Hi, we've taken an order for a one-off: a small skid-steer hobby robot on four wheels, with a foam-dart turret that pans and tilts, and a torch. The customer is a coding club that runs open evenings in a school hall. A volunteer drives it from a gamepad on a laptop over Bluetooth, and the kids should be able to see how it works. We build one this year. The club will repair it with hand tools.

It should do at least 0.4 m/s on a hall floor, turn on the spot, and have 15 mm clear under its belly for cable covers. It runs on 5 V and lasts three hours of stop-and-go driving between charges from an ordinary USB charger. The turret covers the half circle ahead, from level to straight up, and throws one standard foam dart (12.7 x 72 mm, 1.2 g) at least 3 m. Firing is from the gamepad and loading by hand is fine, but it mustn't drive off or fire by motor while someone's fingers are in there. Everything stops if the radio link drops, and there's a stop button on the robot. The torch shines ahead, comes off without tools and works on its own in the hand.

Their lessons use the Arduino Uno R3, so that's the controller: 68.6 x 53.4 mm, 3.2 mm mounting holes, headers at 2.54 mm pitch. Parked, the robot has to fit a cupboard shelf 330 mm long, 190 wide and 280 high, cables included. Keep it under 1.3 kg so that a child can carry it.

# The design

**What turning on the spot asks of the wheels**

The hardest load is the skid turn, not driving straight. I allow 1.16 kg, or 11.4 N. With a friction coefficient of 0.8 and wheels 36 mm ahead of and behind the middle, scrubbing resists with 0.8 × 11.4 × 0.036 = 0.33 N m. The tyres' mid-planes are 134.6 mm apart, so each of four driven wheels must push 1.2 N, which is 0.039 N m at a radius of 32.5 mm.

A 48:1 hobby gearmotor stalls at 0.08 N m and 1 A. If all four stall together on a rail limited to 2.6 A, each gets 0.65 A, or about 0.052 N m. A 72 mm wheelbase therefore turns with a third in hand. A steadier 110 mm wheelbase would need 0.060 N m and could stall. I take 72 mm, which leaves 7 mm between the 65 mm tyres, and accept a short base.

At 5 V the motor runs at 200 × 5/6 = 167 rpm, or 0.57 m/s unloaded.

**Two decks, because one is too long**

End to end, the power bank (129 mm), controller (53), turret base (37) and torch foot (57) come to 276 mm. The cocking handle and the supply cable add over 80 mm, which breaks the 330 mm limit. The bank can't lie crosswise between the wheels either, since the tyres leave only 108.6 mm. So there are two decks, 204 mm long and 55 mm apart on brass standoffs. The bank lies between them, and the boards, turret and torch stand on top.

The gearmotors hang under the lower deck on aluminium blocks. The blocks and the skid under the nose reach lowest, 20 mm above the floor.

The decks are 3 mm acrylic, cut by laser: flat plates with many holes, no tooling, and the lower one is clear so that the drives show. The blocks are sawn and milled, because the deck screws need metal threads that survive repairs. At one robot a year no mould makes sense, so the shaped plastics are printed, mostly in nylon; the blaster's body is translucent resin, which shows its piston.

**A turret out in front, and the nose-over it invites**

In front, the blaster has room to swing down to level. The price is an overhang: the pan axis lies 64 mm ahead of the front axle. The bank and torch pull the mass back, and I estimate the centre at 18 mm behind that axle and 83 mm high when aiming level. The robot noses over at 18/83 = 0.22 g. The controller must ramp speed over 0.5 s, which is 0.57/0.5 = 1.1 m/s², or 0.12 g.

A cut in the motor rail has no ramp, so a printed skid hangs under the nose, 20 mm off the floor like the blocks. When it lands, the nose has dipped 16°, and the centre, 50.5 mm above the axle, is still 18 × cos 16° − 50.5 × sin 16° = 3 mm behind it. By this estimate the robot drops back on its wheels. As 3 mm is little, the centre has to be measured on the finished robot, and a deeper skid must make up any shortfall.

**Throwing the dart**

Two flywheels would need no cocking, but they add two fast motors to a limited rail and spin near fingers. I choose a hand-cocked piston in the grip. It has a 22 mm bore and a 26 mm stroke, so it moves 9.9 cm³ of air; the barrel ahead of the dart's tail holds 6.8 cm³. The spring rises from 8 to 23 N and stores 15.5 × 0.026 = 0.40 J. A dart leaving at 10 m/s carries 0.06 J, so large losses are affordable. A sprung spool covers the air port until a dart is seated.

I estimate 7.6 N at the trigger to slip the latch, and 13 N behind the ring that turns the fishing line. On the horn's 21 mm hole that is at most 0.27 N m. A 9 g servo gives 0.15 N m stalled, so the trigger gets a standard-size servo with 0.4 N m. About 25° of horn movement draws the line far enough. The servo is a positional one. One that turns endlessly has no home switch, so the controller couldn't tell when a pull or its return is complete, and a taut line could let the latch slip under the cocking hand. After a stop in mid-pull the robot has to be armed once, to slacken the line, before anyone cocks the blaster.

**Keeping the cocking pull out of small gears**

Tilt carries about 105 g at some 45 mm, or 0.046 N m. Pan must swing about 130 g at some 60 mm up to 500°/s in 0.1 s, or 0.04 N m. Two 9 g servos, 0.15 N m stalled, cover both in motion. A long level aim comes close to their 0.05 N m continuous rating, so the blaster has to be weighed and the tilt servo's warming checked.

Cocking is different. The 23 N pull passes 23.5 mm from the tilt axis: 0.54 N m, over three times the servo's stall torque. So the blaster is cocked at 110° of tilt, where the cradle lands on a tooth of the yoke and the pull presses it down there. The same pull passes about 28 mm from the pan bearing and tips the turret with 0.65 N m. A servo's output shaft shouldn't carry that, so the yoke's two halves close round a greased ring with a 26 mm flange on the base.

The pull also has 50 mm of leverage ahead of the front tyres, 1.15 N m against the 0.2 N m that the weight gives, so it brings the nose down. The skid takes it there. The line of the pull meets the floor behind the skid, so the robot can't tip over it.

The T-handle swings close to the deck's nose. Ribs on its rod run in slots, so it can't turn and strike.

**A torch that comes away**

The torch has its own two AAA cells and switch. A sprung clamp with rubber pads holds it: 31 N at 18 mm behind the hinge gives 14 N on the torch, 40 mm in front. Pressing the lever frees it. A screwed saddle would hold harder but need a tool. The clamp stands on a suction foot, which a cable tie secures to the deck.

**One supply, two rails, one way to stop**

A 5 V, 3 A power bank feeds a split cable. The controller and radio draw about 0.1 A. The motor rail has an electronic fuse at 2.6 A, so that a stall sags this rail and not the logic. Its bridges give 1.2 A a channel, above a motor's 1 A stall.

The rail is on only while the controller holds one pin high. Stop button, watchdog and lost link all cut it, and it stays off until the operator arms the robot. The controller's own reset button lies under the shields, so a red latching button stands on the motor shield, its cap 163 mm above the floor. One pole switches the electronic fuse off, the other holds the controller in reset. The bank's plug is the main switch; the rear standoffs stand close together to let it out.

The motor pairs run in braided sleeves. The three servo leads pass a clip on the yoke and a slot inside the nose, then loop under the upper deck to feed the pan. In front of the nose the cocking handle would hook them.

**Building and repairing it**

Motors go on their blocks and under the lower deck first, then the nose skid, bank and standoffs. The upper deck is fitted with turret, controller and clamp foot, and screwed on. The shields stack on the controller, the leads are plugged in, and the blaster is tied down. Torch and wheels follow, and the bank's plug goes in last. Screws, plugs and cable ties hold the wheels, drives, boards, servos and bank, though the motor leads are soldered. The torch's lamp and the blaster's valve and trigger are shut in by glued parts. The torch's switch and the clamp's hinge pin are glued in too.

**Check against the brief**

- Speed 0.4 m/s: likely, but not yet shown. Of the 0.57 m/s unloaded, drag takes a quarter at most, as running draws 0.2 A of the 0.8 A at stall. That leaves 0.43 m/s before voltage drop, so a timed run on a hall floor has to settle it.
- Turn on the spot: met by calculation, 0.039 of 0.052 N m; the motors would stall at a friction coefficient of about 1.05. Carpet is to be tested. Long turns run the motors above their 0.02 N m continuous rating, so the controller must limit how long a turn lasts; a heat test has to give that time.
- 15 mm under the belly: met, 20 mm.
- Three hours: to be tested. 10 Ah × 3.7 V × 0.85 / 5 V = 6.3 Ah, which at an average of 1.5 A lasts 4.2 hours.
- USB charging: met through the bank's own port. A rear standoff stands 28 mm behind it, so a charging lead with a short plug comes in the box.
- Half circle, level to straight up: missed in part. Pan covers 180°, but beyond 15° to either side the cocking handle would meet the deck in a level shot. The controller takes off 0.7° of tilt per further degree, so at 90° the lowest aim is about 52° above level. The rod must unhook from the latched piston, which makes the handle a loose part, and the turret must stand 10 mm higher, because the trigger servo's lower ear would still hang 8 mm below the deck's top and hit its wing. Until then the driver turns the robot.
- Dart 3 m: to be tested.
- Gamepad over Bluetooth: the HC-06 module provides the link; its reach across the hall and the laptop's software are still to be proved.
- Stopping and safe loading: met as to the stop button, which sits on top; the rest to be tested. Pressed for loading, the button also bars arming from the gamepad, and letting it out leaves the rail off. The controller's software has to be tested too. There are no brakes, and whether a cut at full speed brings the nose down on its skid needs a trial.
- Torch ahead, off by hand, works alone: met, though the beam points 7° upward. With the turret panned to its side, the blaster stands in the beam; a torch position that avoids this and still fits the shelf has to be worked out.
- Uno R3: met, on its own hole pattern and headers.
- Shelf: met only with the barrel up. The robot is then about 291 × 166 × 245 mm with its cables. Left aiming level with a dart in, it is about 358 mm long and doesn't fit.
- 1.3 kg: met by estimate, 1.16 kg.
- Seeing how it works: met in part. The drives and the piston show, but the gears stay in closed cases. A spare gearmotor with its case opened comes in the box, to be turned by hand.
- Repair with hand tools: missed in part, because of the glued parts named above; screws must replace the glue. For the soldered motor leads, two more spare motors come with theirs on, ready for the screw terminals.

Another weak spot: cocking pulls the nose down on its skid and the robot backwards, so the other hand has to hold the robot.

**Not yet fit for small hands**

The tests named above hold up its release. Three changes can follow later only if the club agrees, and its answer isn't in yet; until then they hold up release as well. The model that follows has none of them, nor does it list the charging lead and spare motors for the box. For level shots to the sides, a coupling has to be worked out that takes the 23 N pull and lets the rod go once the piston is latched, together with the higher turret. For a beam that the blaster never blocks, the torch needs its new position. For repair, the thin walls round the lamp, the valve and the trigger need room for screws, the torch's switch needs a screwed holder, and a screw with a lock nut must replace the clamp's glued hinge pin.

design.py (build123d, millimetres) builds the pieces and their assembly, and ends with product, the parts list, where each made piece names the folder of its shop programs. Its other words: bodies: what moves as one, the first standing still; joins: how the copies of a body hold; joints: a tree, each at 0 in the pose drawn; after: joints that move first; holds_by: the pair that keeps a setting, or hand, or load; stops: copies that meet at the end of a range; couples: gears, screws, belts and cables; rolls: how it runs on the floor; springs: their two ends; cables: drawn only; order: each copy with the way it comes from, and how far; show: about six seconds of the product at work; comes_out: pulls right out; along: threaded on before the wire is fixed; yearly: how many are made in a year; spec: the ratings, loads, sizes and flows of such a product; drives: what moves each axis; tools: tool points with their payload. Part 1 of 3:

FILE: design.py
"""A skid-steer hobby robot with a pan-tilt dart turret and a torch. The turret end (-x) is the front."""
import math

from build123d import *


# ---------------------------------------------------------------- chassis
DECK_T = 3
LOWER_Z = 45  # underside of the lower deck
STANDOFF_L, STANDOFF_AF, STANDOFF_THREAD = 55, 5.5, 8  # stock M3 standoff
UPPER_Z = LOWER_Z + DECK_T + STANDOFF_L
TOP_Z = UPPER_Z + DECK_T
DECK_HALF, DECK_NOSE, DECK_TAIL, DECK_CORNER = 50, -120.5, 83.5, 12
WING = [(-114.5, 37), (-99, 61), (-79.5, 70.5), (-76, 59), (-63, DECK_HALF)]
M3_CLEAR, M3_DRILL, M2_CLEAR = 3.4, 2.5, 2.4
TAP_CLEAR, TAP_PILOT = 2.5, 1.7  # for 2.2 mm tapping screws
STANDOFFS = [(-80, -45.5), (-80, 45.5), (78.5, -8), (78.5, 8)]  # the rear pair leaves the USB A plug its way out
BANK_TIES = [(-70, 35), (14, 35)]  # x, and y to each side
FOOT_TIE = (45, 45)
SPARE_HOLES = [(-94.5, 46), (-49, 42.5), (52, 40), (61, 45), (-108, 11)]  # to each side; in the lower deck the last pair holds the nose skid
SKID_X, SKID_HALF, SKID_W, SKID_H, SKID_T = (-10, 4), 15, 8, 25, 3  # x from its screws; it ends 20 mm above the floor
UPPER_SPARE, LOWER_SPARE = [(-32.5, 42.5)], [(70.5, 25.5)]
CABLE_HOLE_X, CABLE_HOLE_D = -62, 18
ACCESS_D = 6  # for the driver under the pan horn's screw
LEAD_SLOT_X, LEAD_SLOT = -116.7, (3, 13)  # the servo leads go down just inside the nose, where the cocking handle can't reach them

# ---------------------------------------------------------------- wheel drives
WHEELBASE, TYRE_D, TYRE_W = 72, 65, 26
AXLE_Z = TYRE_D / 2
GEARBOX_Y = 32  # inner face
GEARBOX_T, GEARBOX_W, GEARBOX_NOSE, GEARBOX_BACK, SEAT_END = 18.8, 22.5, 10.5, 25, 34.5
CAN_D, CAN_FLAT, CAN_END, CAP_END = 20.2, 15.2, 42.5, 47.5
SHAFT_D, SHAFT_FLAT, SHAFT_OUT = 5.4, 3.7, 9  # TT gearmotor shaft
BOLT_X, BOLT_PITCH, BOLT_HOLE = 20.5, 17.5, 3.2  # TT gearmotor mounting holes
TAB_X, TAB_Y = 44, 6.5
BRACKET_W, BRACKET_T, BRACKET_L, BRACKET_PITCH, BRACKET_THREAD = 15, 6, 25, 8, 7
BRACKET_HOLES = [LOWER_Z - AXLE_Z + s * BOLT_PITCH / 2 for s in (-1, 1)]  # below its top
BRACKET_Y = GEARBOX_Y - BRACKET_T / 2
WHEEL_Y = 54.3  # inner face
RIM_D, RIM_LIP_D, RIM_LIP, RIM_WALL = 46, 49, 1.5, 1.5
SPOKES, HUB_D, BOSS_D, HUB_FLOOR = 5, 9.5, 19, 2.5
SHAFT_END = GEARBOX_Y + GEARBOX_T + SHAFT_OUT - WHEEL_Y  # in the rim
TREAD_BLOCKS, TREAD_DEPTH, TREAD_GAP = 30, 0.9, 1
WHEEL_TURN = 12
CORNERS = {"front left": (-1, -1), "front right": (-1, 1), "rear left": (1, -1), "rear right": (1, 1)}

# ---------------------------------------------------------------- power bank
BANK_L, BANK_W, BANK_H, BANK_R, BANK_BAND, BANK_WALL = 129, 60, 18, 11, 7, 1.5
BANK_X, BANK_Y, BANK_PAD = -17.5, -4, (20, 44, 3)
BANK_Z = LOWER_Z + DECK_T + BANK_PAD[2]
BANK_PORT_Y, DISPLAY, BANK_KEY = -17, (42, -15.5, 21, 9), (43, 13, 3)  # the key: x, length, height
BANK_CELL_X, BANK_CELL = -3.5, (109, 52, 12.4)
TIE_W, TIE_T = 2.5, 1

# ---------------------------------------------------------------- boards: Arduino Uno R3 outline, holes and headers
PITCH, PCB_T, SOCKET_H, PIN_L, PIN_D, PIN_HOLE = 2.54, 1.6, 8.5, 8.2, 0.8, 1
UNO_OUTLINE = [(0, 0), (66.04, 0), (66.04, 2.54), (68.58, 5.08), (68.58, 37.85), (66.04, 40.39), (66.04, 51.82), (64.52, 53.34), (0, 53.34)]
UNO_HOLES, UNO_HOLE_D = [(13.97, 2.54), (15.24, 50.8), (66.04, 7.62), (66.04, 35.56)], 3.2
HEADERS = {"power": (27.94, 2.54, 8), "analog": (50.8, 2.54, 6), "high": (18.8, 50.8, 10), "low": (45.72, 50.8, 8)}
STACK_X, STACK_Y, SPACER_H = 15, -35, 3
USB_V, USB_W, USB_H, USB_OUT = 38.1, 12, 11, 6.3  # USB type B
UNO_Z = TOP_Z + SPACER_H
RADIO_Z = UNO_Z + PCB_T + USB_H + 0.4
SHIELD_Z = RADIO_Z + PCB_T + SOCKET_H
TERMINAL_PITCH, TERMINAL_D, TERMINAL_H, TERMINAL_HOLE = 3.5, 7, 8.5, 1.2
TERMINALS = {"near": (4.5, 15, 5, 180), "far": (64, 15, 5, 0), "supply": (4.5, 28.5, 2, 180)}  # middle, poles, turn
SUPPLY_POLES = {"VIN": "red", "GND": "black"}  # net and lead at each pole of the supply terminal, from pole 1
SERVO_HEADER, SERVO_SOCKET = (5.5, 49), (38.1, 6.35)  # both on the motor rail; the socket feeds the trigger servo
PROTO_FIELD = (13.97, 30.48, 19, 6)  # first hole, rows along and across
STOP_AT, STOP_SIZE, STOP_STEM, STOP_PUSH, STOP_CAP = (PROTO_FIELD[0] + 16 * PITCH, PROTO_FIELD[1] + PITCH), (10, 9), 4, 2, (14, 18)  # the stop button, in that field
SPARE_FIELDS = [(62.23, 33.02, 1, 5), (63.5, 25.4, 2, 3), (18.8, 48.26, 10, 1), (45.72, 48.26, 8, 1), (50.8, 5.08, 6, 1)]
RADIO_FIELD = (2.54, 27.94, 4, 10)
MODULE_AT, MODULE_SIZE = (20, 22), (37, 16, 1.2)  # HC-06 on its carrier
JUMPER_H, SPLICE_L, SLEEVE_D = 14, 16, 4.5

# ---------------------------------------------------------------- turret
PAN_X = -100
BASE_SIZE, BASE_HOLES, BASE_FLOOR = (37, 33, 3), (31, 27), 1.8
RING_BORE, RING_NECK, RING_FLANGE, RING_FOOT = 19.4, 22.6, 26, 29.6  # diameters of the slewing ring, which takes the turret's tilting moment off the pan servo
RING_LAND, RING_FLOOR, RING_LOW, RING_TOP, RING_PLAY = 4.6, 5.6, 6.8, 8.6, 0.2  # its heights above the deck; greased
MS_L, MS_W, MS_AX, MS_UP, MS_DOWN, MS_COLLAR = 22.8, 12.2, 6.1, 6.8, 15.9, 4  # 9 g servo
MS_EARS, MS_EAR_T, MS_HOLES, MS_SPLINE, MS_SPLINE_H = 32.3, 2.5, 27.8, 4.8, 3
MS_MID = MS_L / 2 - MS_AX
MS_TOP = MS_UP + MS_COLLAR + MS_SPLINE_H + 1.2  # of the horn, above the ears
MS_LEAD = 4 - MS_DOWN
HORN_REACH, HORN_HUB, HORN_T, HORN_TURN = 14, 7.2, 1.5, 15
HORN_FIT, SERVO_FIT = 0.15, 0.25  # a side
GLUE_GAP = 0.1  # round a steel pin in a printed hole
PAN_EARS = BASE_FLOOR + MS_TOP  # above the deck
TILT_X, TILT_Z = -18, 42.5  # from the pan axis and the deck
CHEEK_IN, CHEEK_OUT, CHEEK_R = 16, 20, 7
YOKE_LOW, YOKE_LEDGE, YOKE_TOP, YOKE_HALF, YOKE_BACK, YOKE_BROW = 8, 18.5, 32.5, 8.3, 19, 25.5
YOKE_SCREWS, YOKE_SPLIT = [(-9.7, 21.8), (20.2, 11.3)], 0.4  # x, z; the screws draw the halves onto the servo across the split
YOKE_PEGS, PEG_D, PEG_L = [(-9.7, 11.5), (19.5, 19)], 2.4, 3
YOKE_NOSE = MS_MID - MS_EARS / 2 - SERVO_FIT - 2
CLIP_Y, CLIP_Z, CLIP_ROOM, CLIP_WALL = (-8, -4), 18, 3.8, 1.3  # holds the three servo leads to the yoke
TILT_EARS, POST_L, POST_LOW, EAR_PILOT = 2.9, 9.5, -3, 1.5
TILT_BACK, TILT_STOP = -10, 110
PIVOT_D, TABLE_LOW, TABLE_T, TABLE_HALF, TABLE_X = 4, 7.5, 3, 15.6, (-11, 24)
TIE_HALF, TIE_Z, TIE_WAY = 10, 9.5, (3.2, 1.2)  # the ties' tunnels in the table: half their length, their roof, their section

# ---------------------------------------------------------------- blaster: x along the grip, z out of its front
GRIP_D, BORE_D, GRIP_BUTT, GRIP_TOP, DOME_X, NECK_X = 26, 22, -19, 23, 21, 31
GRIP_X, GRIP_Z = 3, TABLE_LOW + TABLE_T + GRIP_D / 2  # from the tilt axis
BARREL_AT, BARREL_LEAN = (40, 0, -16), 17
BARREL_D, BARREL_BORE, BARREL_L = 16, 12.8, 74
GRIP_BORE, GRIP_BORE_END = 12.3, 35  # pinches the dart with about 3 N
BLOCK_L, BLOCK_W, BLOCK_H = 26, 18, 20.5
VALVE_ROOM, SEAT_D, SEAT_Z, DART_Z, VALVE_LIFT, PORT_D, PORT_END, PLUG_L = 12.6, 8, 17.5, 20, 5.5, 5, 39.3, 4
GUARD_OUT, GUARD_IN, GUARD_FRONT, GUARD_BAR, GUARD_W = -36, -28.5, 65.5, 4.5, 9.6
CHANNEL_W, CHANNEL_GAP, CHANNEL_FLOOR, CHANNEL_TOP = 10, 6.6, 12.5, 20
MUZZLE_D, MUZZLE_Z, MUZZLE_L, SIGHT_L = 22.6, 68.5, 11.5, 18
CAP_T, CAP_BOSS, CAP_BOSS_L, CAP_SPIGOT, CAP_SEAT = 4, 5.4, 6.5, 2, 2
CAP_SCREWS = [(-10.5, -10.5), (10.5, -10.5), (7.5, 12.8), (-7.5, 12.8)]  # y, z
PISTON_L, PISTON_FLOOR, PISTON_WAIST, STROKE = 14, 4, 17, 26
SEAL_D, SEAL_H, SEAL_LIP, GROOVE_X, GROOVE_W = 18, 2.8, 0.2, -4.6, 3.2  # pneumatic lip ring in a JIS B 2401 P18 groove
SPRING_D, SPRING_WIRE, SPRING_L = 13.5, 1, 40  # 8 N at home, 23 N cocked: by calculation the dart leaves at 10 to 17 m/s
ROD_D, ROD_RIB, ROD_END, HANDLE_X, HANDLE_D, HANDLE_L = 6.5, 2.2, GRIP_TOP - 2, -43, 8, 21
ROD_CORE, ROD_PLAY, ROD_SLOTS = 5, 0.4, 8.5  # the rod's ribs run in a cross of slots in the cap, which keeps the handle parallel to the tilt axis and clear of the deck
PIVOT_X, PIVOT_Z, TRIGGER_PIN, TRIGGER_W, TRIGGER_PULL = 2, 16.2, 2, 6, 11  # the hook lets go at 6.5 degrees
TRIGGER_TOE = [(31.5, 17.6), (36.2, 17.6)]  # lands on the body, right under the finger
RETURN_X, RETURN_Z, RETURN_L, RETURN_D, RETURN_WIRE = 28, 5.5, 14, 4, 0.35
VALVE_SPRING = (5, 0.3, 2, 8)  # outside, wire, seat, length
LINE_EYE, FAIRLEAD, FAIRLEAD_RING = (32, 27), (33, 7.2, 8), (2.4, 1.4)  # the ring turns the line to pull square to the trigger
DART_D, DART_L, DART_TIP = 12.7, 72, 8.5
SS_L, SS_W, SS_AX, SS_UP, SS_DOWN, SS_EARS, SS_EAR_T, SS_HOLES = 40, 20, 10, 9, 31, 54.5, 2.5, (49.5, 10)  # standard servo
SS_AT, SS_HORN, SS_HORN_Z, SS_HORN_TURN = (0.5, 15, CHANNEL_TOP + SS_W / 2), 33, 13, 27
SS_KNOT, SS_POST_D, SS_PILOT = 21, 8, 2.8  # the line's hole in the horn, and the post to which one ear is screwed
SS_POST = (SS_AT[0] + SS_AX - SS_L / 2 + SS_HOLES[0] / 2, SS_AT[2] - SS_HOLES[1] / 2)
CASE_SCREW_L, SERVO_TIE_X, GRIP_TIE_X = 32, -11, -1

# ---------------------------------------------------------------- torch: x from its face to its tail
TORCH_AT, TORCH_PITCH, TORCH_L, TORCH_WALL = (-7.5, -47, 175), 7, 108, 1.8
HEAD_L, HEAD_R, MOUTH_D, LENS_D, LENS_X, LENS_T = 25, 19.5, 27, 30, 2, 2
REFLECTOR_L, REFLECTOR_MOUTH, REFLECTOR_THROAT, LED_T = 16, 27, 8, 1.6
HEAD_GAP = 0.4  # the collar is pushed home on lamp, reflector and lens, and glue fills this seam behind the head
COLLAR_END, BODY_X, SPIGOT_D, SPIGOT_END = 35.4, 37, 32, 44
BODY_ROWS = [(BODY_X, 17.9), (58, 17), (96, 16)]
BUTTON_X, BUTTON_OVAL, BUTTON_DOME, BUTTON_TOP, BUTTON_PUSH, SHELF_Z = 49, (9.4, 12), 7, 12.2, 1.5, 8
SWITCH_SIZE, STEM_D, STEM_TOP = (8, 12, 4.4), 3.5, 8
COVER_X, COVER_Z, COVER_SLOPE, GASKET_W, GASKET_T, GASKET_GAP, COVER_SCREW_X = 59, 10.5, 8, 2.6, 1.5, 1.2, 100.5
HOLDER_X, HOLDER_Z, HOLDER_SIZE, CELL_Y, CELL_Z, CELL_L = 44.5, -6.5, (52, 24.5, 12), 5.75, 6.1, 44.3

# ---------------------------------------------------------------- phone clamp: x along the torch, y toward its levers
CLAMP_X, CLAMP_ROLL, JAW_GAP, JAW_T, JAW_W, LEVER_W = 72, -16, 35, 4, 31, 28
JAW_PAD, PAD_VEE, PAD_OUT, PAD_SQUEEZE = (26, 9, 2), 25, 1.5, 0.2  # two strips make a V in each jaw, and follow the torch's taper
TORCH_TAPER = (BODY_ROWS[1][1] - BODY_ROWS[2][1]) / (BODY_ROWS[2][0] - BODY_ROWS[1][0])
PAD_R = BODY_ROWS[1][1] - TORCH_TAPER * (CLAMP_X - BODY_ROWS[1][0]) - PAD_SQUEEZE
HINGE_Y, HINGE_D, HINGE_L, JAW_OPEN = 40, 3, 36, 14
CLAMP_SPRING, SPRING_PEG = (11, 1.1, 58, -8.5, 16), 4  # outside, wire, y, lower seat, length: 31 N, which is 14 N on the torch, and 11 N with the jaws shut
NECK_SLOPE, THUMB_SLOPE, THUMB_AT, THUMB_DISH = 20, 26, (0, 64, 18.1), (23, 21, 0.9)
KNUCKLE_Z, KNUCKLE_T, KNUCKLE_D, WASHER_T = -18, 6, 13, 0.8
CUP_AT, CUP_D, CUP_H, FOOT_D, FOOT_H = (45.5, -5), 60, 3, 57, 16

SUB = Mode.SUBTRACT
BASE_UP = (Align.CENTER, Align.CENTER, Align.MIN)


# ================================================================ places
def frame(origin, x, z):
    return Plane(origin, x_dir=x, z_dir=z).location


def spot(place, *point):
    """A point of a placed piece, in the product's frame."""
    return [round(v, 3) for v in (place * Pos(*point)).position]


def way(place, *direction):
    return [round(v, 4) for v in (place * Pos(*direction)).position - place.position]


FLIP = Rot(180, 0, 0)
MOTORS = [frame((i * WHEELBASE / 2, j * GEARBOX_Y, AXLE_Z), (-1, 0, 0), (0, j, 0)) for i, j in CORNERS.values()]
SHAFTS = [m * Rot(0, 0, j * WHEEL_TURN) for m, (i, j) in zip(MOTORS, CORNERS.values())]
WHEELS = [s * Pos(0, 0, WHEEL_Y - GEARBOX_Y) for s in SHAFTS]
BRACKETS = [Pos(i * WHEELBASE / 2 + BOLT_X, j * BRACKET_Y, LOWER_Z) for i, j in CORNERS.values()]
BRACKET_SCREWS = [(b.position.X + s * BRACKET_PITCH / 2, b.position.Y) for b in BRACKETS for s in (-1, 1)]
SKID_SCREWS = [(SPARE_HOLES[-1][0], s * SPARE_HOLES[-1][1]) for s in (-1, 1)]
BANK = Pos(BANK_X, BANK_Y, BANK_Z)
BANK_PLUG = BANK * frame((BANK_L / 2, BANK_PORT_Y, BANK_H / 2), (0, 1, 0), (1, 0, 0))
UNO, RADIO, SHIELD = (Pos(STACK_X, STACK_Y, z) * Rot(0, 0, 90) for z in (UNO_Z, RADIO_Z, SHIELD_Z))
UNO_SCREWS = [(STACK_X - v, STACK_Y + u) for u, v in UNO_HOLES]
UNO_PLUG = UNO * frame((-USB_OUT, USB_V, PCB_T + USB_H / 2), (0, 1, 0), (-1, 0, 0))
TERMINAL = {name: SHIELD * Pos(u, v, PCB_T) * Rot(0, 0, turn) for name, (u, v, poles, turn) in TERMINALS.items()}
SERVO_PLUGS = [SHIELD * Pos(SERVO_HEADER[0], SERVO_HEADER[1] + s * PITCH / 2, PCB_T + PITCH) for s in (-1, 1)]
JUMPER_PINS = [(HEADERS["low"][0] + 5 * PITCH, HEADERS["low"][1]), SERVO_SOCKET, (SERVO_SOCKET[0] + PITCH, SERVO_SOCKET[1])]  # D2, motor rail, ground
JUMPERS = [SHIELD * Pos(u, v, PCB_T + SOCKET_H) for u, v in JUMPER_PINS]
STOP = SHIELD * Pos(*STOP_AT, PCB_T)
COUPLING = frame((-53, -33, 125), (7, 20, 0), (20, -7, 20))
SLEEVE_TIES = [frame((0.5 + i * 5.5, j * 42.5, SHIELD_Z + 3.8), (0, -j, 0), (i, 0, 0)) for i, j in CORNERS.values()]
SPLICE = frame((-44, -26, 86), (1, 1, 0), (1, -1, 0))
TURRET = Pos(PAN_X, 0, TOP_Z)
BASE_SCREWS = [(PAN_X + i * BASE_HOLES[0] / 2, j * BASE_HOLES[1] / 2) for i in (-1, 1) for j in (-1, 1)]
PAN_SERVO = TURRET * frame((0, 0, PAN_EARS), (-1, 0, 0), (0, 0, -1))
CRADLE = TURRET * Pos(TILT_X, 0, TILT_Z)
TILT_SERVO = CRADLE * frame((0, TILT_EARS, 0), (-1, 0, 0), (0, 1, 0))
GRIP = CRADLE * Pos(GRIP_X, 0, GRIP_Z)
IN_BARREL = Pos(*BARREL_AT) * Rot(0, BARREL_LEAN, 0)
BARREL = GRIP * IN_BARREL
ALONG_GRIP = Rot(0, 90, 0)
TRIGGER_SERVO = GRIP * frame(SS_AT, (1, 0, 0), (0, 1, 0))
TRIGGER_HORN = TRIGGER_SERVO * Rot(0, 0, SS_HORN_TURN - 90)
TORCH = Pos(*TORCH_AT) * Rot(0, TORCH_PITCH, 0)
COVER_SEAM = Pos(COVER_X, 0, COVER_Z) * Rot(0, COVER_SLOPE, 0)
CLAMP = TORCH * Pos(CLAMP_X, 0, 0) * Rot(CLAMP_ROLL, 0, 0)
KNUCKLE = CLAMP * frame((0, HINGE_Y, KNUCKLE_Z), (0, 1, 0), (1, 0, 0))
UPPER_PADS = [Rot(-s * PAD_VEE, 0, 0) * Pos(0, s * PAD_OUT, PAD_R) * Rot(0, math.degrees(math.atan(TORCH_TAPER)), 0) * Rot(0, 0, 90 - 90 * s) for s in (-1, 1)]  # in the clamp; y points outward
LOWER_PADS = [FLIP * pad for pad in UPPER_PADS]
CUP = Pos(*CUP_AT, TOP_Z)
FOOT = CUP * Pos(0, 0, CUP_H)


# ================================================================ features
def block(x, y, z, mode=Mode.ADD):
    """A box between two values on each axis."""
    with Locations(Pos(*(sum(pair) / 2 for pair in (x, y, z)))):
        Box(*(abs(b - a) for a, b in (x, y, z)), mode=mode)


def rod(d, start, end, mode=Mode.ADD):
    """A cylinder from one point to another."""
    run = Vector(end) - Vector(start)
    with Locations(Plane(start, z_dir=run)):
        Cylinder(d / 2, run.length, align=BASE_UP, mode=mode)


def outline(plane, *steps):
    """A closed sketch through points; a pair of points is an arc through the first to the second."""
    with BuildSketch(plane) as sketch:
        with BuildLine():
            here = steps[0]
            for step in steps[1:]:
                if isinstance(step[0], tuple):
                    ThreePointArc(here, *step)
                    here = step[1]
                else:
                    Line(here, step)
                    here = step
            if here != steps[0]:
                Line(here, steps[0])
        make_face()
    return sketch.sketch


def across(sketch, y0, y1, mode=Mode.ADD):
    """Extrudes a sketch of the XZ plane from y0 to y1."""
    extrude(sketch.moved(Pos(0, y0, 0)), amount=y1 - y0, dir=(0, 1, 0), mode=mode)


def both_sides(points):
    return [(x, s * y) for x, y in points for s in (-1, 1)]


# ================================================================ standard parts
def pan_screw(d, length, head_d, head_h, point):
    with BuildPart() as screw:
        revolve(outline(Plane.XZ, (0, -length), (point[0], -length), (d / 2, point[1] - length), (d / 2, 0), (head_d / 2, 0),
                        (head_d / 2, 0.42 * head_h), ((0.43 * head_d, 0.76 * head_h), (0.29 * head_d, head_h)), (0, head_h)), Axis.Z)
        with Locations((0, 0, head_h)):
            Box(0.52 * head_d, 0.12 * head_d, head_h, mode=SUB)  # cross recess
            Box(0.12 * head_d, 0.52 * head_d, head_h, mode=SUB)
    return screw.part


def make_screw(d, length):  # ISO 7045
    return pan_screw(d, length, *{2: (4, 1.6), 3: (5.6, 2.4), 4: (8, 3.1)}[d], (0.38 * d, 0.12 * d))


def make_tapping_screw(length, d=2.2):
    return pan_screw(d, length, *{1.9: (3.6, 1.6), 2.2: (4.2, 1.8), 3.5: (6.6, 2.9)}[d], (0.2, 0.8 * d))


def make_nut(d):  # ISO 4032
    flats, height = {2: (4, 1.6), 3: (5.5, 2.4), 4: (7, 3.2)}[d]
    with BuildPart() as nut:
        with BuildSketch():
            RegularPolygon(flats / 2, 6, major_radius=False)
            Circle(d / 2, mode=SUB)
        extrude(amount=height)
    return nut.part


def make_lock_nut(d):  # ISO 10511
    plain = make_nut(d)
    collar, height = {2: (3.8, 2.2), 3: (5.2, 4), 4: (6.6, 5)}[d]
    with BuildPart() as nut:
        Cylinder(collar / 2, height, align=BASE_UP)
        chamfer(nut.faces().sort_by(Axis.Z)[-1].edges(), d / 8)
        Cylinder(d / 2, height, align=BASE_UP, mode=SUB)
        add(plain)
    return nut.part


def make_pin(d, length):  # ISO 2338
    with BuildPart() as pin:
        Cylinder(d / 2, length, align=BASE_UP)
        chamfer(pin.edges().filter_by(GeomType.CIRCLE), d / 10)
    return pin.part


def tube(outside, inside, length):
    with BuildPart() as sleeve:
        Cylinder(outside / 2, length, align=BASE_UP)
        Cylinder(inside / 2, length, align=BASE_UP, mode=SUB)
    return sleeve.part


def make_o_ring(bore, cord):
    with BuildPart() as ring:
        Torus((bore + cord) / 2, cord / 2)
    return ring.part


def cable_tie(head, turn, *steps):
    """A tie drawn tight round an outline in the YZ plane, with its head at a point of the strap."""
    loop = outline(Plane.XY, *steps)
    with BuildPart() as tie:
        with BuildSketch(Plane.YZ):
            add(loop)
            offset(amount=TIE_T)
            add(loop, mode=SUB)
        extrude(amount=TIE_W / 2, both=True)
        with Locations(Location((0, *head), (turn, 0, 0))):
            with Locations((0, 0, TIE_T / 2)):
                Box(4.7, 5, 3.1, align=BASE_UP)
                Box(TIE_W, TIE_T, 4, align=BASE_UP)  # cut tail
    return tie.part


def make_bank_tie():
    half, top, far = BANK_TIES[0][1] - TIE_T / 2, BANK_Z + BANK_H - LOWER_Z, BANK_Y + BANK_W / 2
    return cable_tie((-half, DECK_T + 4), 90, (-half, 0), (half, 0), (half, DECK_T), (far + 0.1, top - 1.7), (far - 2.2, top), (2.3 - half, top), (-half, top - 2.3))


def make_foot_tie():
    half, top, y = FOOT_TIE[1] - TIE_T / 2, DECK_T + CUP_H + FOOT_H, CUP_AT[1]
    return cable_tie((0, 0), 180, (-half, 0), (half, 0), (half, DECK_T), (y + 21.5, top - 5), (y + 11, top), (y - 11, top), (y - 21.5, top - 5), (-half, DECK_T))


def make_servo_tie():
    near, far, top, low = SS_AT[1] - SS_DOWN, SS_AT[1] + SS_UP, CHANNEL_TOP + SS_W, TIE_Z - GRIP_Z
    return cable_tie((15.5, 4), -112, (-TIE_HALF, low), (TIE_HALF, low), (TIE_HALF, -GRIP_D / 2), (13.5, -1), (far, CHANNEL_TOP), (far, top), (near, top),
                     (near, CHANNEL_TOP), (-13.5, -1), (-TIE_HALF, -GRIP_D / 2))


def make_sleeve_tie():
    r = SLEEVE_D / 2
    return cable_tie((0, r), 0, (-r, 0), ((0, r), (r, 0)), ((0, -r), (-r, 0)))


def make_grip_tie():
    r, top, low = GRIP_D / 2, CHANNEL_TOP - TIE_T, TIE_Z - GRIP_Z
    on_grip = lambda angle, side: (side * r * math.cos(math.radians(angle)), r * math.sin(math.radians(angle)))
    return cable_tie((8, 13), -60, (-TIE_HALF, low), (TIE_HALF, low), (TIE_HALF, -r), on_grip(-15, 1), (on_grip(0, 1), on_grip(26, 1)), (CHANNEL_W / 2, top),
                     (-CHANNEL_W / 2, top), on_grip(26, -1), (on_grip(0, -1), on_grip(-15, -1)), (-TIE_HALF, -r))


# ================================================================ chassis
def deck(holes):
    """The winged plate of both decks; holes: {diameter: places}."""
    shoulder, bend, tip, root, waist = WING
    with BuildPart() as plate:
        with BuildSketch() as plan:
            with BuildLine():
                nose = TangentArc((DECK_NOSE, 0), shoulder, tangent=(0, 1))
                sweep_in = TangentArc(shoulder, bend, tangent=nose % 1)
                TangentArc(bend, tip, tangent=sweep_in % 1)
                Line(tip, root)
                TangentArc(waist, root, tangent=(-1, 0))
                Line(waist, (DECK_TAIL - DECK_CORNER, DECK_HALF))
                TangentArc((DECK_TAIL - DECK_CORNER, DECK_HALF), (DECK_TAIL, DECK_HALF - DECK_CORNER), tangent=(1, 0))
                Line((DECK_TAIL, DECK_HALF - DECK_CORNER), (DECK_TAIL, 0))
                mirror(about=Plane.XZ)
            make_face()
            tips = plan.vertices().sort_by(Axis.Y)
            fillet([tips[0], tips[-1]], 1.5)
            shared = {M3_CLEAR: STANDOFFS + both_sides(SPARE_HOLES + [BANK_TIES[0], FOOT_TIE]), M2_CLEAR: BASE_SCREWS, CABLE_HOLE_D: [(CABLE_HOLE_X, 0)], ACCESS_D: [(PAN_X, 0)]}
            for d, places in (*shared.items(), *holes.items()):
                with Locations(*places):
                    Circle(d / 2, mode=SUB)
        extrude(amount=DECK_T)
    return plate.part


def make_lower_deck():
    return deck({M3_CLEAR: BRACKET_SCREWS + both_sides(LOWER_SPARE + [BANK_TIES[1]])})


def make_upper_deck():
    with BuildPart() as plate:
        add(deck({M3_CLEAR: both_sides(UPPER_SPARE), M2_CLEAR: UNO_SCREWS}))
        with BuildSketch():
            with Locations((LEAD_SLOT_X, 0)):
                SlotOverall(LEAD_SLOT[1], LEAD_SLOT[0], rotation=90)
        extrude(amount=DECK_T, mode=SUB)
    return plate.part


def make_standoff():
    with BuildPart() as standoff:
        Cylinder(0.59 * STANDOFF_AF, STANDOFF_L, align=BASE_UP)
        chamfer(standoff.edges().filter_by(GeomType.CIRCLE), 0.45)
        with BuildSketch():
            RegularPolygon(STANDOFF_AF / 2, 6, major_radius=False)
        extrude(amount=STANDOFF_L, mode=Mode.INTERSECT)
        for end, inward in ((0, 1), (STANDOFF_L, -1)):
            rod(3, (0, 0, end), (0, 0, end + inward * STANDOFF_THREAD), SUB)  # M3
    return standoff.part


def make_motor_bracket():
    with BuildPart() as bracket:
        block((-BRACKET_W / 2, BRACKET_W / 2), (-BRACKET_T / 2, BRACKET_T / 2), (-BRACKET_L, 0))
        for depth in BRACKET_HOLES:
            rod(BOLT_HOLE, (0, -BRACKET_T, -depth), (0, BRACKET_T, -depth), SUB)
        with GridLocations(BRACKET_PITCH, 0, 2, 1):
            Hole(1.5, BRACKET_THREAD)  # M3
            Hole(M3_DRILL / 2, BRACKET_THREAD + 2)
    return bracket.part


def make_nose_skid():
    """Catches a nose-over and takes the pull of cocking."""
    (front, rear), half = SKID_X, SKID_W / 2
    r = (rear - front) / 2
    with BuildPart() as skid:
        block(SKID_X, (-SKID_HALF, SKID_HALF), (-SKID_T, 0))
        across(outline(Plane.XZ, (front, 0), (front, r - SKID_H), ((front + r, -SKID_H), (rear, r - SKID_H)), (rear, 0)), -half, half)
        for x, y in SKID_SCREWS:
            rod(M3_CLEAR, (0, y, -SKID_T), (0, y, 0), SUB)
    return skid.part


def make_bank_pad():
    with BuildPart() as pad:
        with BuildSketch():
            RectangleRounded(*BANK_PAD[:2], 2)
        extrude(amount=BANK_PAD[2])
    return pad.part


# ================================================================ gearmotor and wheel (bought)
def can_section(x, d, flat):
    with BuildSketch(Plane.YZ.offset(x)) as section:
        with Locations((0, GEARBOX_T / 2)):
            Circle(d / 2)
            Rectangle(d + 1, flat, mode=Mode.INTERSECT)
    return section.sketch


def make_gearbox():
    with BuildPart() as box:
        block((-GEARBOX_BACK, GEARBOX_NOSE), (-GEARBOX_W / 2, GEARBOX_W / 2), (0, GEARBOX_T))
        fillet(box.edges().filter_by(Axis.Z).group_by(Axis.X)[-1], 5)
        chamfer(box.faces().sort_by(Axis.Z)[-1].edges() + box.faces().sort_by(Axis.Z)[0].edges(), 0.4)
        extrude(can_section(-GEARBOX_BACK, GEARBOX_W - 0.3, CAN_FLAT + 1.8), amount=GEARBOX_BACK - SEAT_END)  # motor seat
        extrude(can_section(-GEARBOX_BACK, CAN_D, CAN_FLAT), amount=GEARBOX_BACK - SEAT_END, mode=SUB)
        for s in (-1, 1):
            block((-SEAT_END, GEARBOX_NOSE - 5), (s * (GEARBOX_W / 2 - 0.4), s * GEARBOX_W), (GEARBOX_T / 2 - 0.1, GEARBOX_T / 2 + 0.1), SUB)  # seam
            block((-31, -29), (-2, 2), (GEARBOX_T / 2 + s * 8.4, GEARBOX_T / 2 + s * 9.6))  # hook for the strap
        rod(3.6, (-11, 0, 0), (-11, 0, -2))  # peg
        rod(8, (0, 0, GEARBOX_T), (0, 0, GEARBOX_T + 0.6))
        with Locations((-BOLT_X, -BOLT_PITCH / 2), (-BOLT_X, BOLT_PITCH / 2)):
            Cylinder(1.55, 3 * GEARBOX_T, mode=SUB)
        Cylinder(SHAFT_D / 2 + 0.05, 3 * GEARBOX_T, mode=SUB)
    return box.part


def make_motor_can():
    with BuildPart() as can:
        extrude(can_section(-GEARBOX_BACK, CAN_D, CAN_FLAT), amount=GEARBOX_BACK - CAN_END)
    return can.part


def make_motor_brush_cap():
    with BuildPart() as cap:
        extrude(can_section(-CAN_END, CAN_D, CAN_FLAT), amount=CAN_END - CAP_END)
        chamfer(cap.faces().sort_by(Axis.X)[0].edges(), 0.8)
        rod(9, (-CAP_END, 0, GEARBOX_T / 2), (-CAP_END - 1.5, 0, GEARBOX_T / 2))  # rear bearing
        for s in (-1, 1):
            block((-TAB_X - 1, -TAB_X + 1), (s * TAB_Y - 0.3, s * TAB_Y + 0.3), (0, 3))  # solder tabs
    return cap.part


def make_motor_strap():
    end, half, mid = -CAP_END - 1.5, CAN_FLAT / 2 + 0.9, GEARBOX_T / 2
    with BuildPart() as strap:
        block((end - 0.8, -27), (-4.5, 4.5), (mid - half - 0.8, mid + half + 0.8))
        fillet(strap.edges().filter_by(Axis.Y).group_by(Axis.X)[0], 3)
        across(outline(Plane.XZ, (-26, mid - half), (end + 2, mid - half), (end, mid - half + 2), (end, mid + half - 2), (end + 2, mid + half), (-26, mid + half)), -5, 5, SUB)
        block((-31, -28.8), (-2.1, 2.1), (-2, GEARBOX_T + 2), SUB)
    return strap.part


def flatted(z, play=0):
    with BuildSketch(Plane.XY.offset(z)) as section:
        Circle((SHAFT_D + play) / 2)
        Rectangle(SHAFT_FLAT + play, 2 * SHAFT_D, mode=Mode.INTERSECT)
    return section.sketch


def make_motor_shaft():
    with BuildPart() as shaft:
        extrude(flatted(-SHAFT_OUT), amount=GEARBOX_T + 2 * SHAFT_OUT)
        rod(SHAFT_D, (0, 0, 0), (0, 0, GEARBOX_T + 0.6))
        with Locations((0, 0, GEARBOX_T + SHAFT_OUT)):
            Hole(0.85, 8)
    return shaft.part


def make_rim():
    r, lip, inner, w = RIM_D / 2, RIM_LIP_D / 2, RIM_D / 2 - RIM_WALL, TYRE_W
    with BuildPart() as rim:
        revolve(outline(Plane.XZ, (inner, 0), (lip, 0), (lip, RIM_LIP), (r, RIM_LIP), (r, w - RIM_LIP - 0.5), (lip, w - RIM_LIP - 0.5), (lip, w - 0.5), (lip - 0.5, w),
                        (inner + 0.9, w), (inner + 0.6, w - 1.5), (inner, w - 2)), Axis.Z)
        revolve(outline(Plane.XZ, (0, -1.5), (HUB_D / 2, -1.5), (HUB_D / 2, w - 11), (BOSS_D / 2, w - 8), (BOSS_D / 2, w - 1.8), (BOSS_D / 2 - 1, w - 1), (BOSS_D / 2 - 2, w - 1),
                        ((4.5, w - 3.8), (0, w - 4.6))), Axis.Z)  # hub with its dished boss
        with BuildPart(mode=Mode.PRIVATE) as spoke:
            with BuildSketch(Plane.YZ.offset(7.5)):
                with Locations((0, w - 4.6)):
                    Trapezoid(10.5, 6.8, 74)
            with BuildSketch(Plane.YZ.offset(inner + 0.5)):
                with Locations((0, w - 5.6)):
                    Trapezoid(8, 5.6, 76)
            loft()
        with PolarLocations(0, SPOKES, 180):
            add(spoke.part)
        extrude(flatted(-1.5, 0.2), amount=SHAFT_END + 1.5, mode=SUB)  # TT gearmotor shaft
        with Locations((0, 0, -1.5)):
            Cone(SHAFT_D / 2 + 0.6, SHAFT_FLAT / 2, 1.2, align=BASE_UP, mode=SUB)
        with Locations((0, 0, w)):
            CounterBoreHole(TAP_CLEAR / 2, 2.5, w - SHAFT_END - HUB_FLOOR, w)
    return rim.part


def tyre_section(depth):
    r, lip, seat, w = TYRE_D / 2 - depth, RIM_LIP_D / 2, RIM_D / 2, TYRE_W
    return outline(Plane.XZ, (seat, RIM_LIP), (lip, RIM_LIP), (lip, 0.3), ((r - 4.4, 0.1), (r - 2.6, 0.9)), ((r - 1.2, 2.5), (r - 0.6, 4.6)), ((r, w / 2), (r - 0.6, w - 4.6)),
                   ((r - 1.2, w - 2.5), (r - 2.6, w - 0.9)), ((r - 4.4, w - 0.1), (lip, w - 0.3)), (lip, w - RIM_LIP - 0.5), (seat, w - RIM_LIP - 0.5), (seat, w - 5), (r - 3.2, w - 5),
                   (r - 3.2, 5), (seat, 5))


def make_tyre():
    r, rows = TYRE_D / 2, [0, 5.4, 10.5, 15.5, 20.6, TYRE_W]
    with BuildPart() as tyre:
        revolve(tyre_section(0), Axis.Z)
        for z in rows[1:-1]:
            sunk = r - TREAD_DEPTH - 0.6 * ((z - TYRE_W / 2) / 8.4) ** 2
            revolve(outline(Plane.XZ, (sunk, z - TREAD_GAP / 2), (r + 1, z - TREAD_GAP / 2), (r + 1, z + TREAD_GAP / 2), (sunk, z + TREAD_GAP / 2)), Axis.Z, mode=SUB)
        for k, (low, high) in enumerate(zip(rows, rows[1:])):
            floor = r - (1.8, 1.05, 0.8, 1.05, 1.8)[k]
            with Locations((0, 0, low)):
                with PolarLocations(floor, TREAD_BLOCKS, (0, 4, 2, 4, 0)[k]):
                    Box(3, TREAD_GAP, high - low, align=(Align.MIN, Align.CENTER, Align.MIN), mode=SUB)
    return tyre.part


# ================================================================ power bank and its cable (bought)
def bank_plan(z, inset=0):
    with BuildSketch(Plane.XY.offset(z)) as plan:
        RectangleRounded(BANK_L - 2 * inset, BANK_W - 2 * inset, BANK_R - inset)
    return plan.sketch


def bank_shell(window):
    height = (BANK_H - BANK_BAND) / 2
    with BuildPart() as shell:
        extrude(bank_plan(0), amount=height)
        fillet(shell.faces().sort_by(Axis.Z)[-1].edges(), 3)
        extrude(bank_plan(0, BANK_WALL), amount=height - BANK_WALL, mode=SUB)
        if window:
            with Locations(DISPLAY[:2]):
                Box(*DISPLAY[2:], BANK_H, mode=SUB)
    return shell.part


def make_bank_band():
    with BuildPart() as band:
        extrude(bank_plan(-BANK_BAND / 2), amount=BANK_BAND)
        extrude(bank_plan(-BANK_BAND / 2, BANK_WALL), amount=BANK_BAND, mode=SUB)
        for s in (-1, 1):
            with Locations((BANK_L / 2, s * BANK_PORT_Y, 0)):
                Box(8, 12.4, 4.9, mode=SUB)  # USB type A
        with Locations((BANK_L / 2, 0, 0)):
            Box(8, 7.9, 2.9, mode=SUB)  # micro-USB B, for charging
        with BuildSketch(Plane.XZ.offset(BANK_W / 2)):  # the key that wakes it
            with Locations((BANK_KEY[0], 0)):
                SlotOverall(*BANK_KEY[1:])
        extrude(amount=0.6)
    return band.part


def make_bank_cell():
    with BuildPart() as cell:
        Box(*BANK_CELL, align=BASE_UP)
        fillet(cell.edges().filter_by(Axis.X), 3)
    return cell.part


def make_bank_board():
    with BuildPart() as board:  # protection and step-up circuit with its sockets and display
        block((BANK_L / 2 - 13, BANK_L / 2 - 4), (-25, 25), (BANK_WALL, 5.5))
        for y in (-BANK_PORT_Y, BANK_PORT_Y):
            block((BANK_L / 2 - 13, BANK_L / 2 - 4), (y - 6.6, y + 6.6), (5.5, BANK_H / 2 + 3))
            block((BANK_L / 2 - 11, BANK_L / 2), (y - 6, y + 6), (BANK_H / 2 - 2.23, BANK_H / 2 + 2.23), SUB)  # its spring tabs pinch the plug
        block((BANK_L / 2 - 8, BANK_L / 2 - 2), (-3.9, 3.9), (5.5, BANK_H / 2 + 1.4))
        block((BANK_L / 2 - 6, BANK_L / 2), (-3.45, 3.45), (BANK_H / 2 - 0.93, BANK_H / 2 + 0.93), SUB)
        block((BANK_L / 2 - 13, BANK_L / 2 - 12), (-20, -13), (BANK_H / 2 + 3, BANK_H - 3))
        with Locations((*DISPLAY[:2], BANK_H - 3)):
            Box(*DISPLAY[2:], 2.9, align=BASE_UP)
    return board.part


def usb_plug(shell, inside, bare, grip, length):
    """Its nose points to -z; the cable leaves at z = length."""
    with BuildPart() as plug:
        with Locations((0, 0, bare)):
            Box(*grip, align=BASE_UP)
        fillet(plug.edges().filter_by(Axis.Z), 2.5)
        chamfer(plug.faces().sort_by(Axis.Z)[-1].edges(), 1.2)
        block((-shell[0] / 2, shell[0] / 2), (-shell[1] / 2, shell[1] / 2), (-inside, bare))
        rod(5.5, (0, 0, bare + grip[2]), (0, 0, length))
        for k in range(4):
            z = length - 1.2 - 2.2 * k
            rod(6.4 + 0.3 * k, (0, 0, z), (0, 0, z + 1.2))  # strain relief
    return plug.part


def make_usb_a_plug():
    return usb_plug((12, 4.5), 11, 1, (15, 8, 25), 37)


def make_usb_b_plug():
    return usb_plug((8, 7.3), 9, 4, (12, 11, 17), 30)


# ================================================================ boards
def pins(first, count):
    return [(first[0] + k * PITCH, first[1]) for k in range(count)]


def field(u, v, along, over):
    return [(u + i * PITCH, v + j * PITCH) for i in range(along) for j in range(over)]


def poles(count):
    return [(k - (count - 1) / 2) * TERMINAL_PITCH for k in range(count)]


HEADER_PINS = [p for u, v, count in HEADERS.values() for p in pins((u, v), count)]
SERVO_PINS = field(SERVO_HEADER[0] - PITCH, SERVO_HEADER[1] - PITCH / 2, 3, 2)
SPARE_PINS = [p for rows in SPARE_FIELDS for p in field(*rows)]
MODULE_PINS = field(MODULE_AT[0], MODULE_AT[1] - 1.5 * PITCH, 1, 4)


def uno_board(holes):
    with BuildPart() as board:
        with BuildSketch():
            Polygon(*UNO_OUTLINE, align=None)
            for d, places in holes.items():
                with Locations(*places):
                    Circle(d / 2, mode=SUB)
        extrude(amount=PCB_T)
    return board.part


def make_controller():
    return uno_board({UNO_HOLE_D: UNO_HOLES})


def make_radio_shield():
    return uno_board({PIN_HOLE: HEADER_PINS + MODULE_PINS + field(*RADIO_FIELD), UNO_HOLE_D: UNO_HOLES[2:]})


def make_motor_shield():
    screws = [(u, v + p) for u, v, count, turn in TERMINALS.values() for p in poles(count)]
    return uno_board({PIN_HOLE: HEADER_PINS + SERVO_PINS + pins(SERVO_SOCKET, 2) + field(*PROTO_FIELD) + SPARE_PINS, TERMINAL_HOLE: screws, UNO_HOLE_D: UNO_HOLES[3:]})


def make_header(count, legs=0):
    with BuildPart() as header:
        block((-PITCH / 2, (count - 0.5) * PITCH), (-1.25, 1.25), (0, SOCKET_H))
        with Locations(*pins((0, 0), count)):
            with Locations((0, 0, SOCKET_H)):
                Hole(PIN_D / 2, 7)
            if legs:
                with Locations((0, 0, -legs)):
                    Cylinder(PIN_D / 2, legs, align=BASE_UP)
    return header.part


def make_usb_socket():
    with BuildPart() as socket:
        block((-USB_OUT, 10), (-USB_W / 2, USB_W / 2), (0, USB_H))
        block((-USB_OUT, 9 - USB_OUT), (-4, 4), (USB_H / 2 - 3.63, USB_H / 2 + 3.63), SUB)  # USB type B; its spring tabs pinch the plug
    return socket.part


def make_power_jack():
    with BuildPart() as jack:
        block((-1.8, 1.7), (-4.5, 4.5), (0, 11))
        block((1.7, 11.4), (-4.5, 4.5), (0, 6.5))
        rod(8, (1.7, 0, 6.5), (11.4, 0, 6.5))
        rod(6.3, (-1.8, 0, 6.5), (8, 0, 6.5), SUB)
    return jack.part


def make_processor():
    with BuildPart() as chip:
        Box(35.5, 10, 3.5, align=BASE_UP)  # socket
        Box(35, 7, 7, align=BASE_UP)
    return chip.part


def make_reset_switch():
    with BuildPart() as switch:
        Box(6.2, 6.2, 3, align=BASE_UP)
        Cylinder(1.7, 4.5, align=BASE_UP)
    return switch.part


def make_terminal(count):
    half = count * TERMINAL_PITCH / 2
    with BuildPart() as terminal:  # wires enter from +x
        across(outline(Plane.XZ, (-TERMINAL_D / 2, 0), (TERMINAL_D / 2, 0), (TERMINAL_D / 2, 5.5), (2.2, TERMINAL_H), (-2.2, TERMINAL_H), (-TERMINAL_D / 2, 4.5)), -half, half)
        for y in poles(count):
            rod(2.6, (0, y, TERMINAL_H), (0, y, TERMINAL_H - 2), SUB)  # clamp screw
            block((-1, 1), (y - 0.25, y + 0.25), (TERMINAL_H - 2.6, TERMINAL_H - 2), SUB)
            block((0, TERMINAL_D), (y - 1.2, y + 1.2), (1.5, 4.5), SUB)
            rod(0.9, (0, y, 0), (0, y, -3.2))
    return terminal.part


def make_servo_header():
    with BuildPart() as header:
        Box(3 * PITCH, 2 * PITCH, PITCH, align=BASE_UP)
        with Locations((0, 0, -3)):
            with GridLocations(PITCH, PITCH, 3, 2):
                Cylinder(PIN_D / 2, 11.5, align=BASE_UP)
    return header.part


def make_stop_switch():
    width, height = STOP_SIZE
    with BuildPart() as switch:
        Box(width, width, height, align=BASE_UP)
        with Locations((0, 0, -3)):
            with GridLocations(PITCH, 2 * PITCH, 3, 2):
                Cylinder(PIN_D / 2, 3, align=BASE_UP)
        rod(STOP_STEM + 0.1, (0, 0, 1), (0, 0, height), SUB)
    return switch.part


def make_stop_button():
    low, (d, height) = STOP_SIZE[1] + STOP_PUSH + 0.5, STOP_CAP
    with BuildPart() as button:
        rod(d, (0, 0, low), (0, 0, low + height))
        fillet(button.faces().sort_by(Axis.Z)[-1].edges(), 2)
        rod(STOP_STEM, (0, 0, 1 + STOP_PUSH), (0, 0, low + 1))
    return button.part


def make_servo_plug():
    with BuildPart() as plug:
        Box(3 * PITCH, 2.5, JUMPER_H, align=BASE_UP)
        with GridLocations(PITCH, 0, 3, 1):
            Cylinder(PIN_D / 2, 7, align=BASE_UP, mode=SUB)
    return plug.part


def make_jumper_plug():
    with BuildPart() as plug:
        Box(2.5, 2.5, JUMPER_H, align=BASE_UP)
        rod(PIN_D, (0, 0, 0), (0, 0, -6))
    return plug.part


def make_lead_coupling():
    with BuildPart() as coupling:  # the servo's socket on three jumper pins
        Box(3 * PITCH, 2.6, 2 * JUMPER_H, align=BASE_UP)
        for y in (-1.3, 1.3):
            block((-4, 4), (y - 0.3, y + 0.3), (JUMPER_H - 0.2, JUMPER_H + 0.2), SUB)
    return coupling.part


def make_splice():
    with BuildPart() as splice:  # heat-shrunk joint where the supply cable branches
        Cylinder(3.5, SPLICE_L, align=BASE_UP)
        chamfer(splice.edges().filter_by(GeomType.CIRCLE), 0.6)
    return splice.part


def make_radio_module():
    length, width, t = MODULE_SIZE
    with BuildPart() as module:
        block((-1.5, length - 1.5), (-width / 2, width / 2), (PITCH, PITCH + t))
        block((7, 34), (-6.5, 6.5), (PITCH + t, PITCH + t + 0.8))
        block((10, 18), (-4, 4), (PITCH + t + 0.8, PITCH + t + 1.8))
        Box(PITCH, 4 * PITCH, PITCH, align=BASE_UP)
        with Locations((0, 0, -3)):
            with GridLocations(0, PITCH, 1, 4):
                Cylinder(PIN_D / 2, 3, align=BASE_UP)
    return module.part


# ================================================================ servos (bought)
def seam(x, length, width, z):
    with BuildSketch(Plane.XY.offset(z)) as groove:
        with Locations((x, 0)):
            Rectangle(length + 1, width + 1)
            RectangleRounded(length - 0.6, width - 0.6, width / 10, mode=SUB)
    return groove.sketch


def make_micro_servo():
    with BuildPart() as case:
        block((MS_AX - MS_L, MS_AX), (-MS_W / 2, MS_W / 2), (-MS_DOWN, MS_UP))
        fillet(case.edges().filter_by(Axis.Z), 0.6)
        for z in (3.6, -10.2):
            extrude(seam(-MS_MID, MS_L, MS_W, z), amount=0.25, mode=SUB)
        with BuildSketch():
            with Locations((-MS_MID, 0)):
                RectangleRounded(MS_EARS, MS_W, 1)
                with GridLocations(MS_HOLES, 0, 2, 1):
                    Circle(1, mode=SUB)
        extrude(amount=MS_EAR_T)
        rod(11.6, (0, 0, MS_UP), (0, 0, MS_UP + MS_COLLAR))
        rod(5.6, (-6.6, 0, MS_UP), (-6.6, 0, MS_UP + MS_COLLAR))
        with Locations((0, 0, MS_UP + MS_COLLAR)):
            Hole(MS_SPLINE / 2 + 0.05, 5)
        with Locations((MS_AX, 0, MS_LEAD)):
            Box(2, 3.9, 1.7, mode=SUB)  # the lead's mouth
    return case.part


def spline_shaft(d, teeth, low, top, screw):
    with BuildPart() as output:
        rod(d, (0, 0, low), (0, 0, top))
        with Locations((0, 0, top - 1.2)):
            with PolarLocations(d / 2, teeth):
                Box(0.4, 0.25, 2.4, mode=SUB)
        with Locations((0, 0, top)):
            Hole(screw / 2, 5.5)
    return output.part


def make_micro_output():
    return spline_shaft(MS_SPLINE, 21, MS_UP + MS_COLLAR - 5, MS_UP + MS_COLLAR + MS_SPLINE_H, 2)


def horn_plan(plane, hub, tip, reach):
    lean = math.asin((hub - tip) / 2 / reach)
    c, s = math.cos(lean), math.sin(lean)
    return outline(plane, (hub / 2 * s, -hub / 2 * c), (reach + tip / 2 * s, -tip / 2 * c), ((reach + tip / 2, 0), (reach + tip / 2 * s, tip / 2 * c)), (hub / 2 * s, hub / 2 * c),
                   ((-hub / 2, 0), (hub / 2 * s, -hub / 2 * c)))


def make_micro_horn():
    low = MS_UP + MS_COLLAR + 0.5
    with BuildPart() as horn:
        extrude(horn_plan(Plane.XY.offset(MS_TOP), HORN_HUB, 3.6, HORN_REACH), amount=HORN_T, dir=(0, 0, -1))
        rod(HORN_HUB, (0, 0, low), (0, 0, MS_TOP))
        rod(MS_SPLINE, (0, 0, low), (0, 0, MS_TOP - 1.2), SUB)
        rod(2.2, (0, 0, low), (0, 0, MS_TOP), SUB)
        with Locations(*[(HORN_REACH - 2 * k, 0, MS_TOP) for k in range(5)]):
            Hole(0.5, HORN_T)
    return horn.part


def horn_seat(plane):
    return horn_plan(plane, HORN_HUB + 2 * HORN_FIT, 3.6 + 2 * HORN_FIT, HORN_REACH)


def make_trigger_servo():
    mid, half = SS_AX - SS_L / 2, SS_W / 2
    with BuildPart() as case:
        across(outline(Plane.XZ, (SS_AX - SS_L, -SS_DOWN), (SS_AX, -SS_DOWN), (SS_AX, SS_UP), (SS_AX - SS_L + 5, SS_UP), (SS_AX - SS_L, SS_UP - 4)), -half, half)
        fillet(case.edges().filter_by(Axis.Z), 2)
        chamfer(case.faces().sort_by(Axis.Z)[0].edges(), 0.6)
        for z in (-0.5, 7 - SS_DOWN):
            extrude(seam(mid, SS_L, SS_W, z), amount=0.35, mode=SUB)
        with BuildSketch():
            with Locations((mid, 0)):
                RectangleRounded(SS_EARS, SS_W - 1.5, 1.5)
                with GridLocations(*SS_HOLES, 2, 2):
                    Circle(2.1, mode=SUB)
                with GridLocations(SS_EARS - 1, SS_HOLES[1], 2, 2):
                    Rectangle(3, 2.4, mode=SUB)
        extrude(amount=SS_EAR_T)
        rod(13, (0, 0, SS_UP), (0, 0, SS_UP + 1.5))
        with Locations((0, 0, SS_UP + 1.5)):
            Hole(3, 6)
        with Locations((mid, 0, -SS_DOWN)):
            with GridLocations(SS_L - 5.6, SS_W - 5.6, 2, 2):
                Cylinder(2, 3, mode=SUB)
                Cylinder(0.9, 1.5 + CASE_SCREW_L, align=BASE_UP, mode=SUB)
        block((SS_AX, SS_AX + 3), (-3.2, 3.2), (2 - SS_DOWN, 6 - SS_DOWN))  # the lead's grommet
    return case.part

def make_case_screw():
    return pan_screw(1.8, CASE_SCREW_L, 3.6, 1.4, (0.6, 0.5))


def make_trigger_output():
    return spline_shaft(5.9, 25, SS_UP - 4.5, SS_HORN_Z + 1.5, 3)


def make_trigger_horn():
    with BuildPart() as horn:
        extrude(horn_plan(Plane.XY.offset(SS_HORN_Z), 14, 7.5, SS_HORN), amount=3, dir=(0, 0, 1))
        fillet(horn.faces().sort_by(Axis.Z)[0].edges(), 0.8)
        rod(9, (0, 0, SS_UP + 2), (0, 0, SS_HORN_Z))
        rod(5.9, (0, 0, SS_UP + 2), (0, 0, SS_HORN_Z + 1.5), SUB)
        rod(3.2, (0, 0, SS_UP), (0, 0, SS_HORN_Z + 3), SUB)
        with Locations(*[(SS_HORN - 4 * k, 0, SS_HORN_Z + 3) for k in range(4)]):
            Hole(0.7, 3)
    return horn.part


# ================================================================ pan-tilt platform
def make_turret_base():
    bore, neck, flange, land = RING_BORE / 2, RING_NECK / 2, RING_FLANGE / 2, RING_FOOT / 2
    with BuildPart() as base:
        with BuildSketch():
            RectangleRounded(*BASE_SIZE[:2], 3)
            with GridLocations(*BASE_HOLES, 2, 2):
                Circle(M2_CLEAR / 2, mode=SUB)
            with Locations((LEAD_SLOT_X - PAN_X - 1, 0)):
                RectangleRounded(LEAD_SLOT[0] + 2, LEAD_SLOT[1], 1, mode=SUB)  # over the deck's slot
        extrude(amount=BASE_SIZE[2])
        revolve(outline(Plane.XZ, (0, 0), (land, 0), (land, RING_LAND), (neck, RING_LAND), (neck, RING_LOW), (flange - 0.3, RING_LOW), (flange, RING_LOW + 0.3), (flange, RING_TOP - 0.3),
                        (flange - 0.3, RING_TOP), (bore, RING_TOP), (bore, RING_FLOOR), (0, RING_FLOOR)), Axis.Z)  # slewing ring
        extrude(horn_seat(Plane.XY.offset(BASE_FLOOR)), amount=RING_TOP, dir=(0, 0, 1), mode=SUB)
        with Locations((0, 0, RING_FLOOR - 0.5)):
            Cone(HORN_HUB / 2 + HORN_FIT, HORN_HUB / 2 + HORN_FIT + 0.5, 0.5, align=BASE_UP, mode=SUB)
        Cylinder(M2_CLEAR / 2, 4 * BASE_FLOOR, mode=SUB)
    return base.part


def at_tilt_stop(x, z):
    """Where a point of the cradle's side view lies in the yoke's at the end of the tilt."""
    x, y, z = spot(Pos(TILT_X, 0, TILT_Z) * Rot(0, -TILT_STOP, 0), x, 0, z)
    return (x, z)
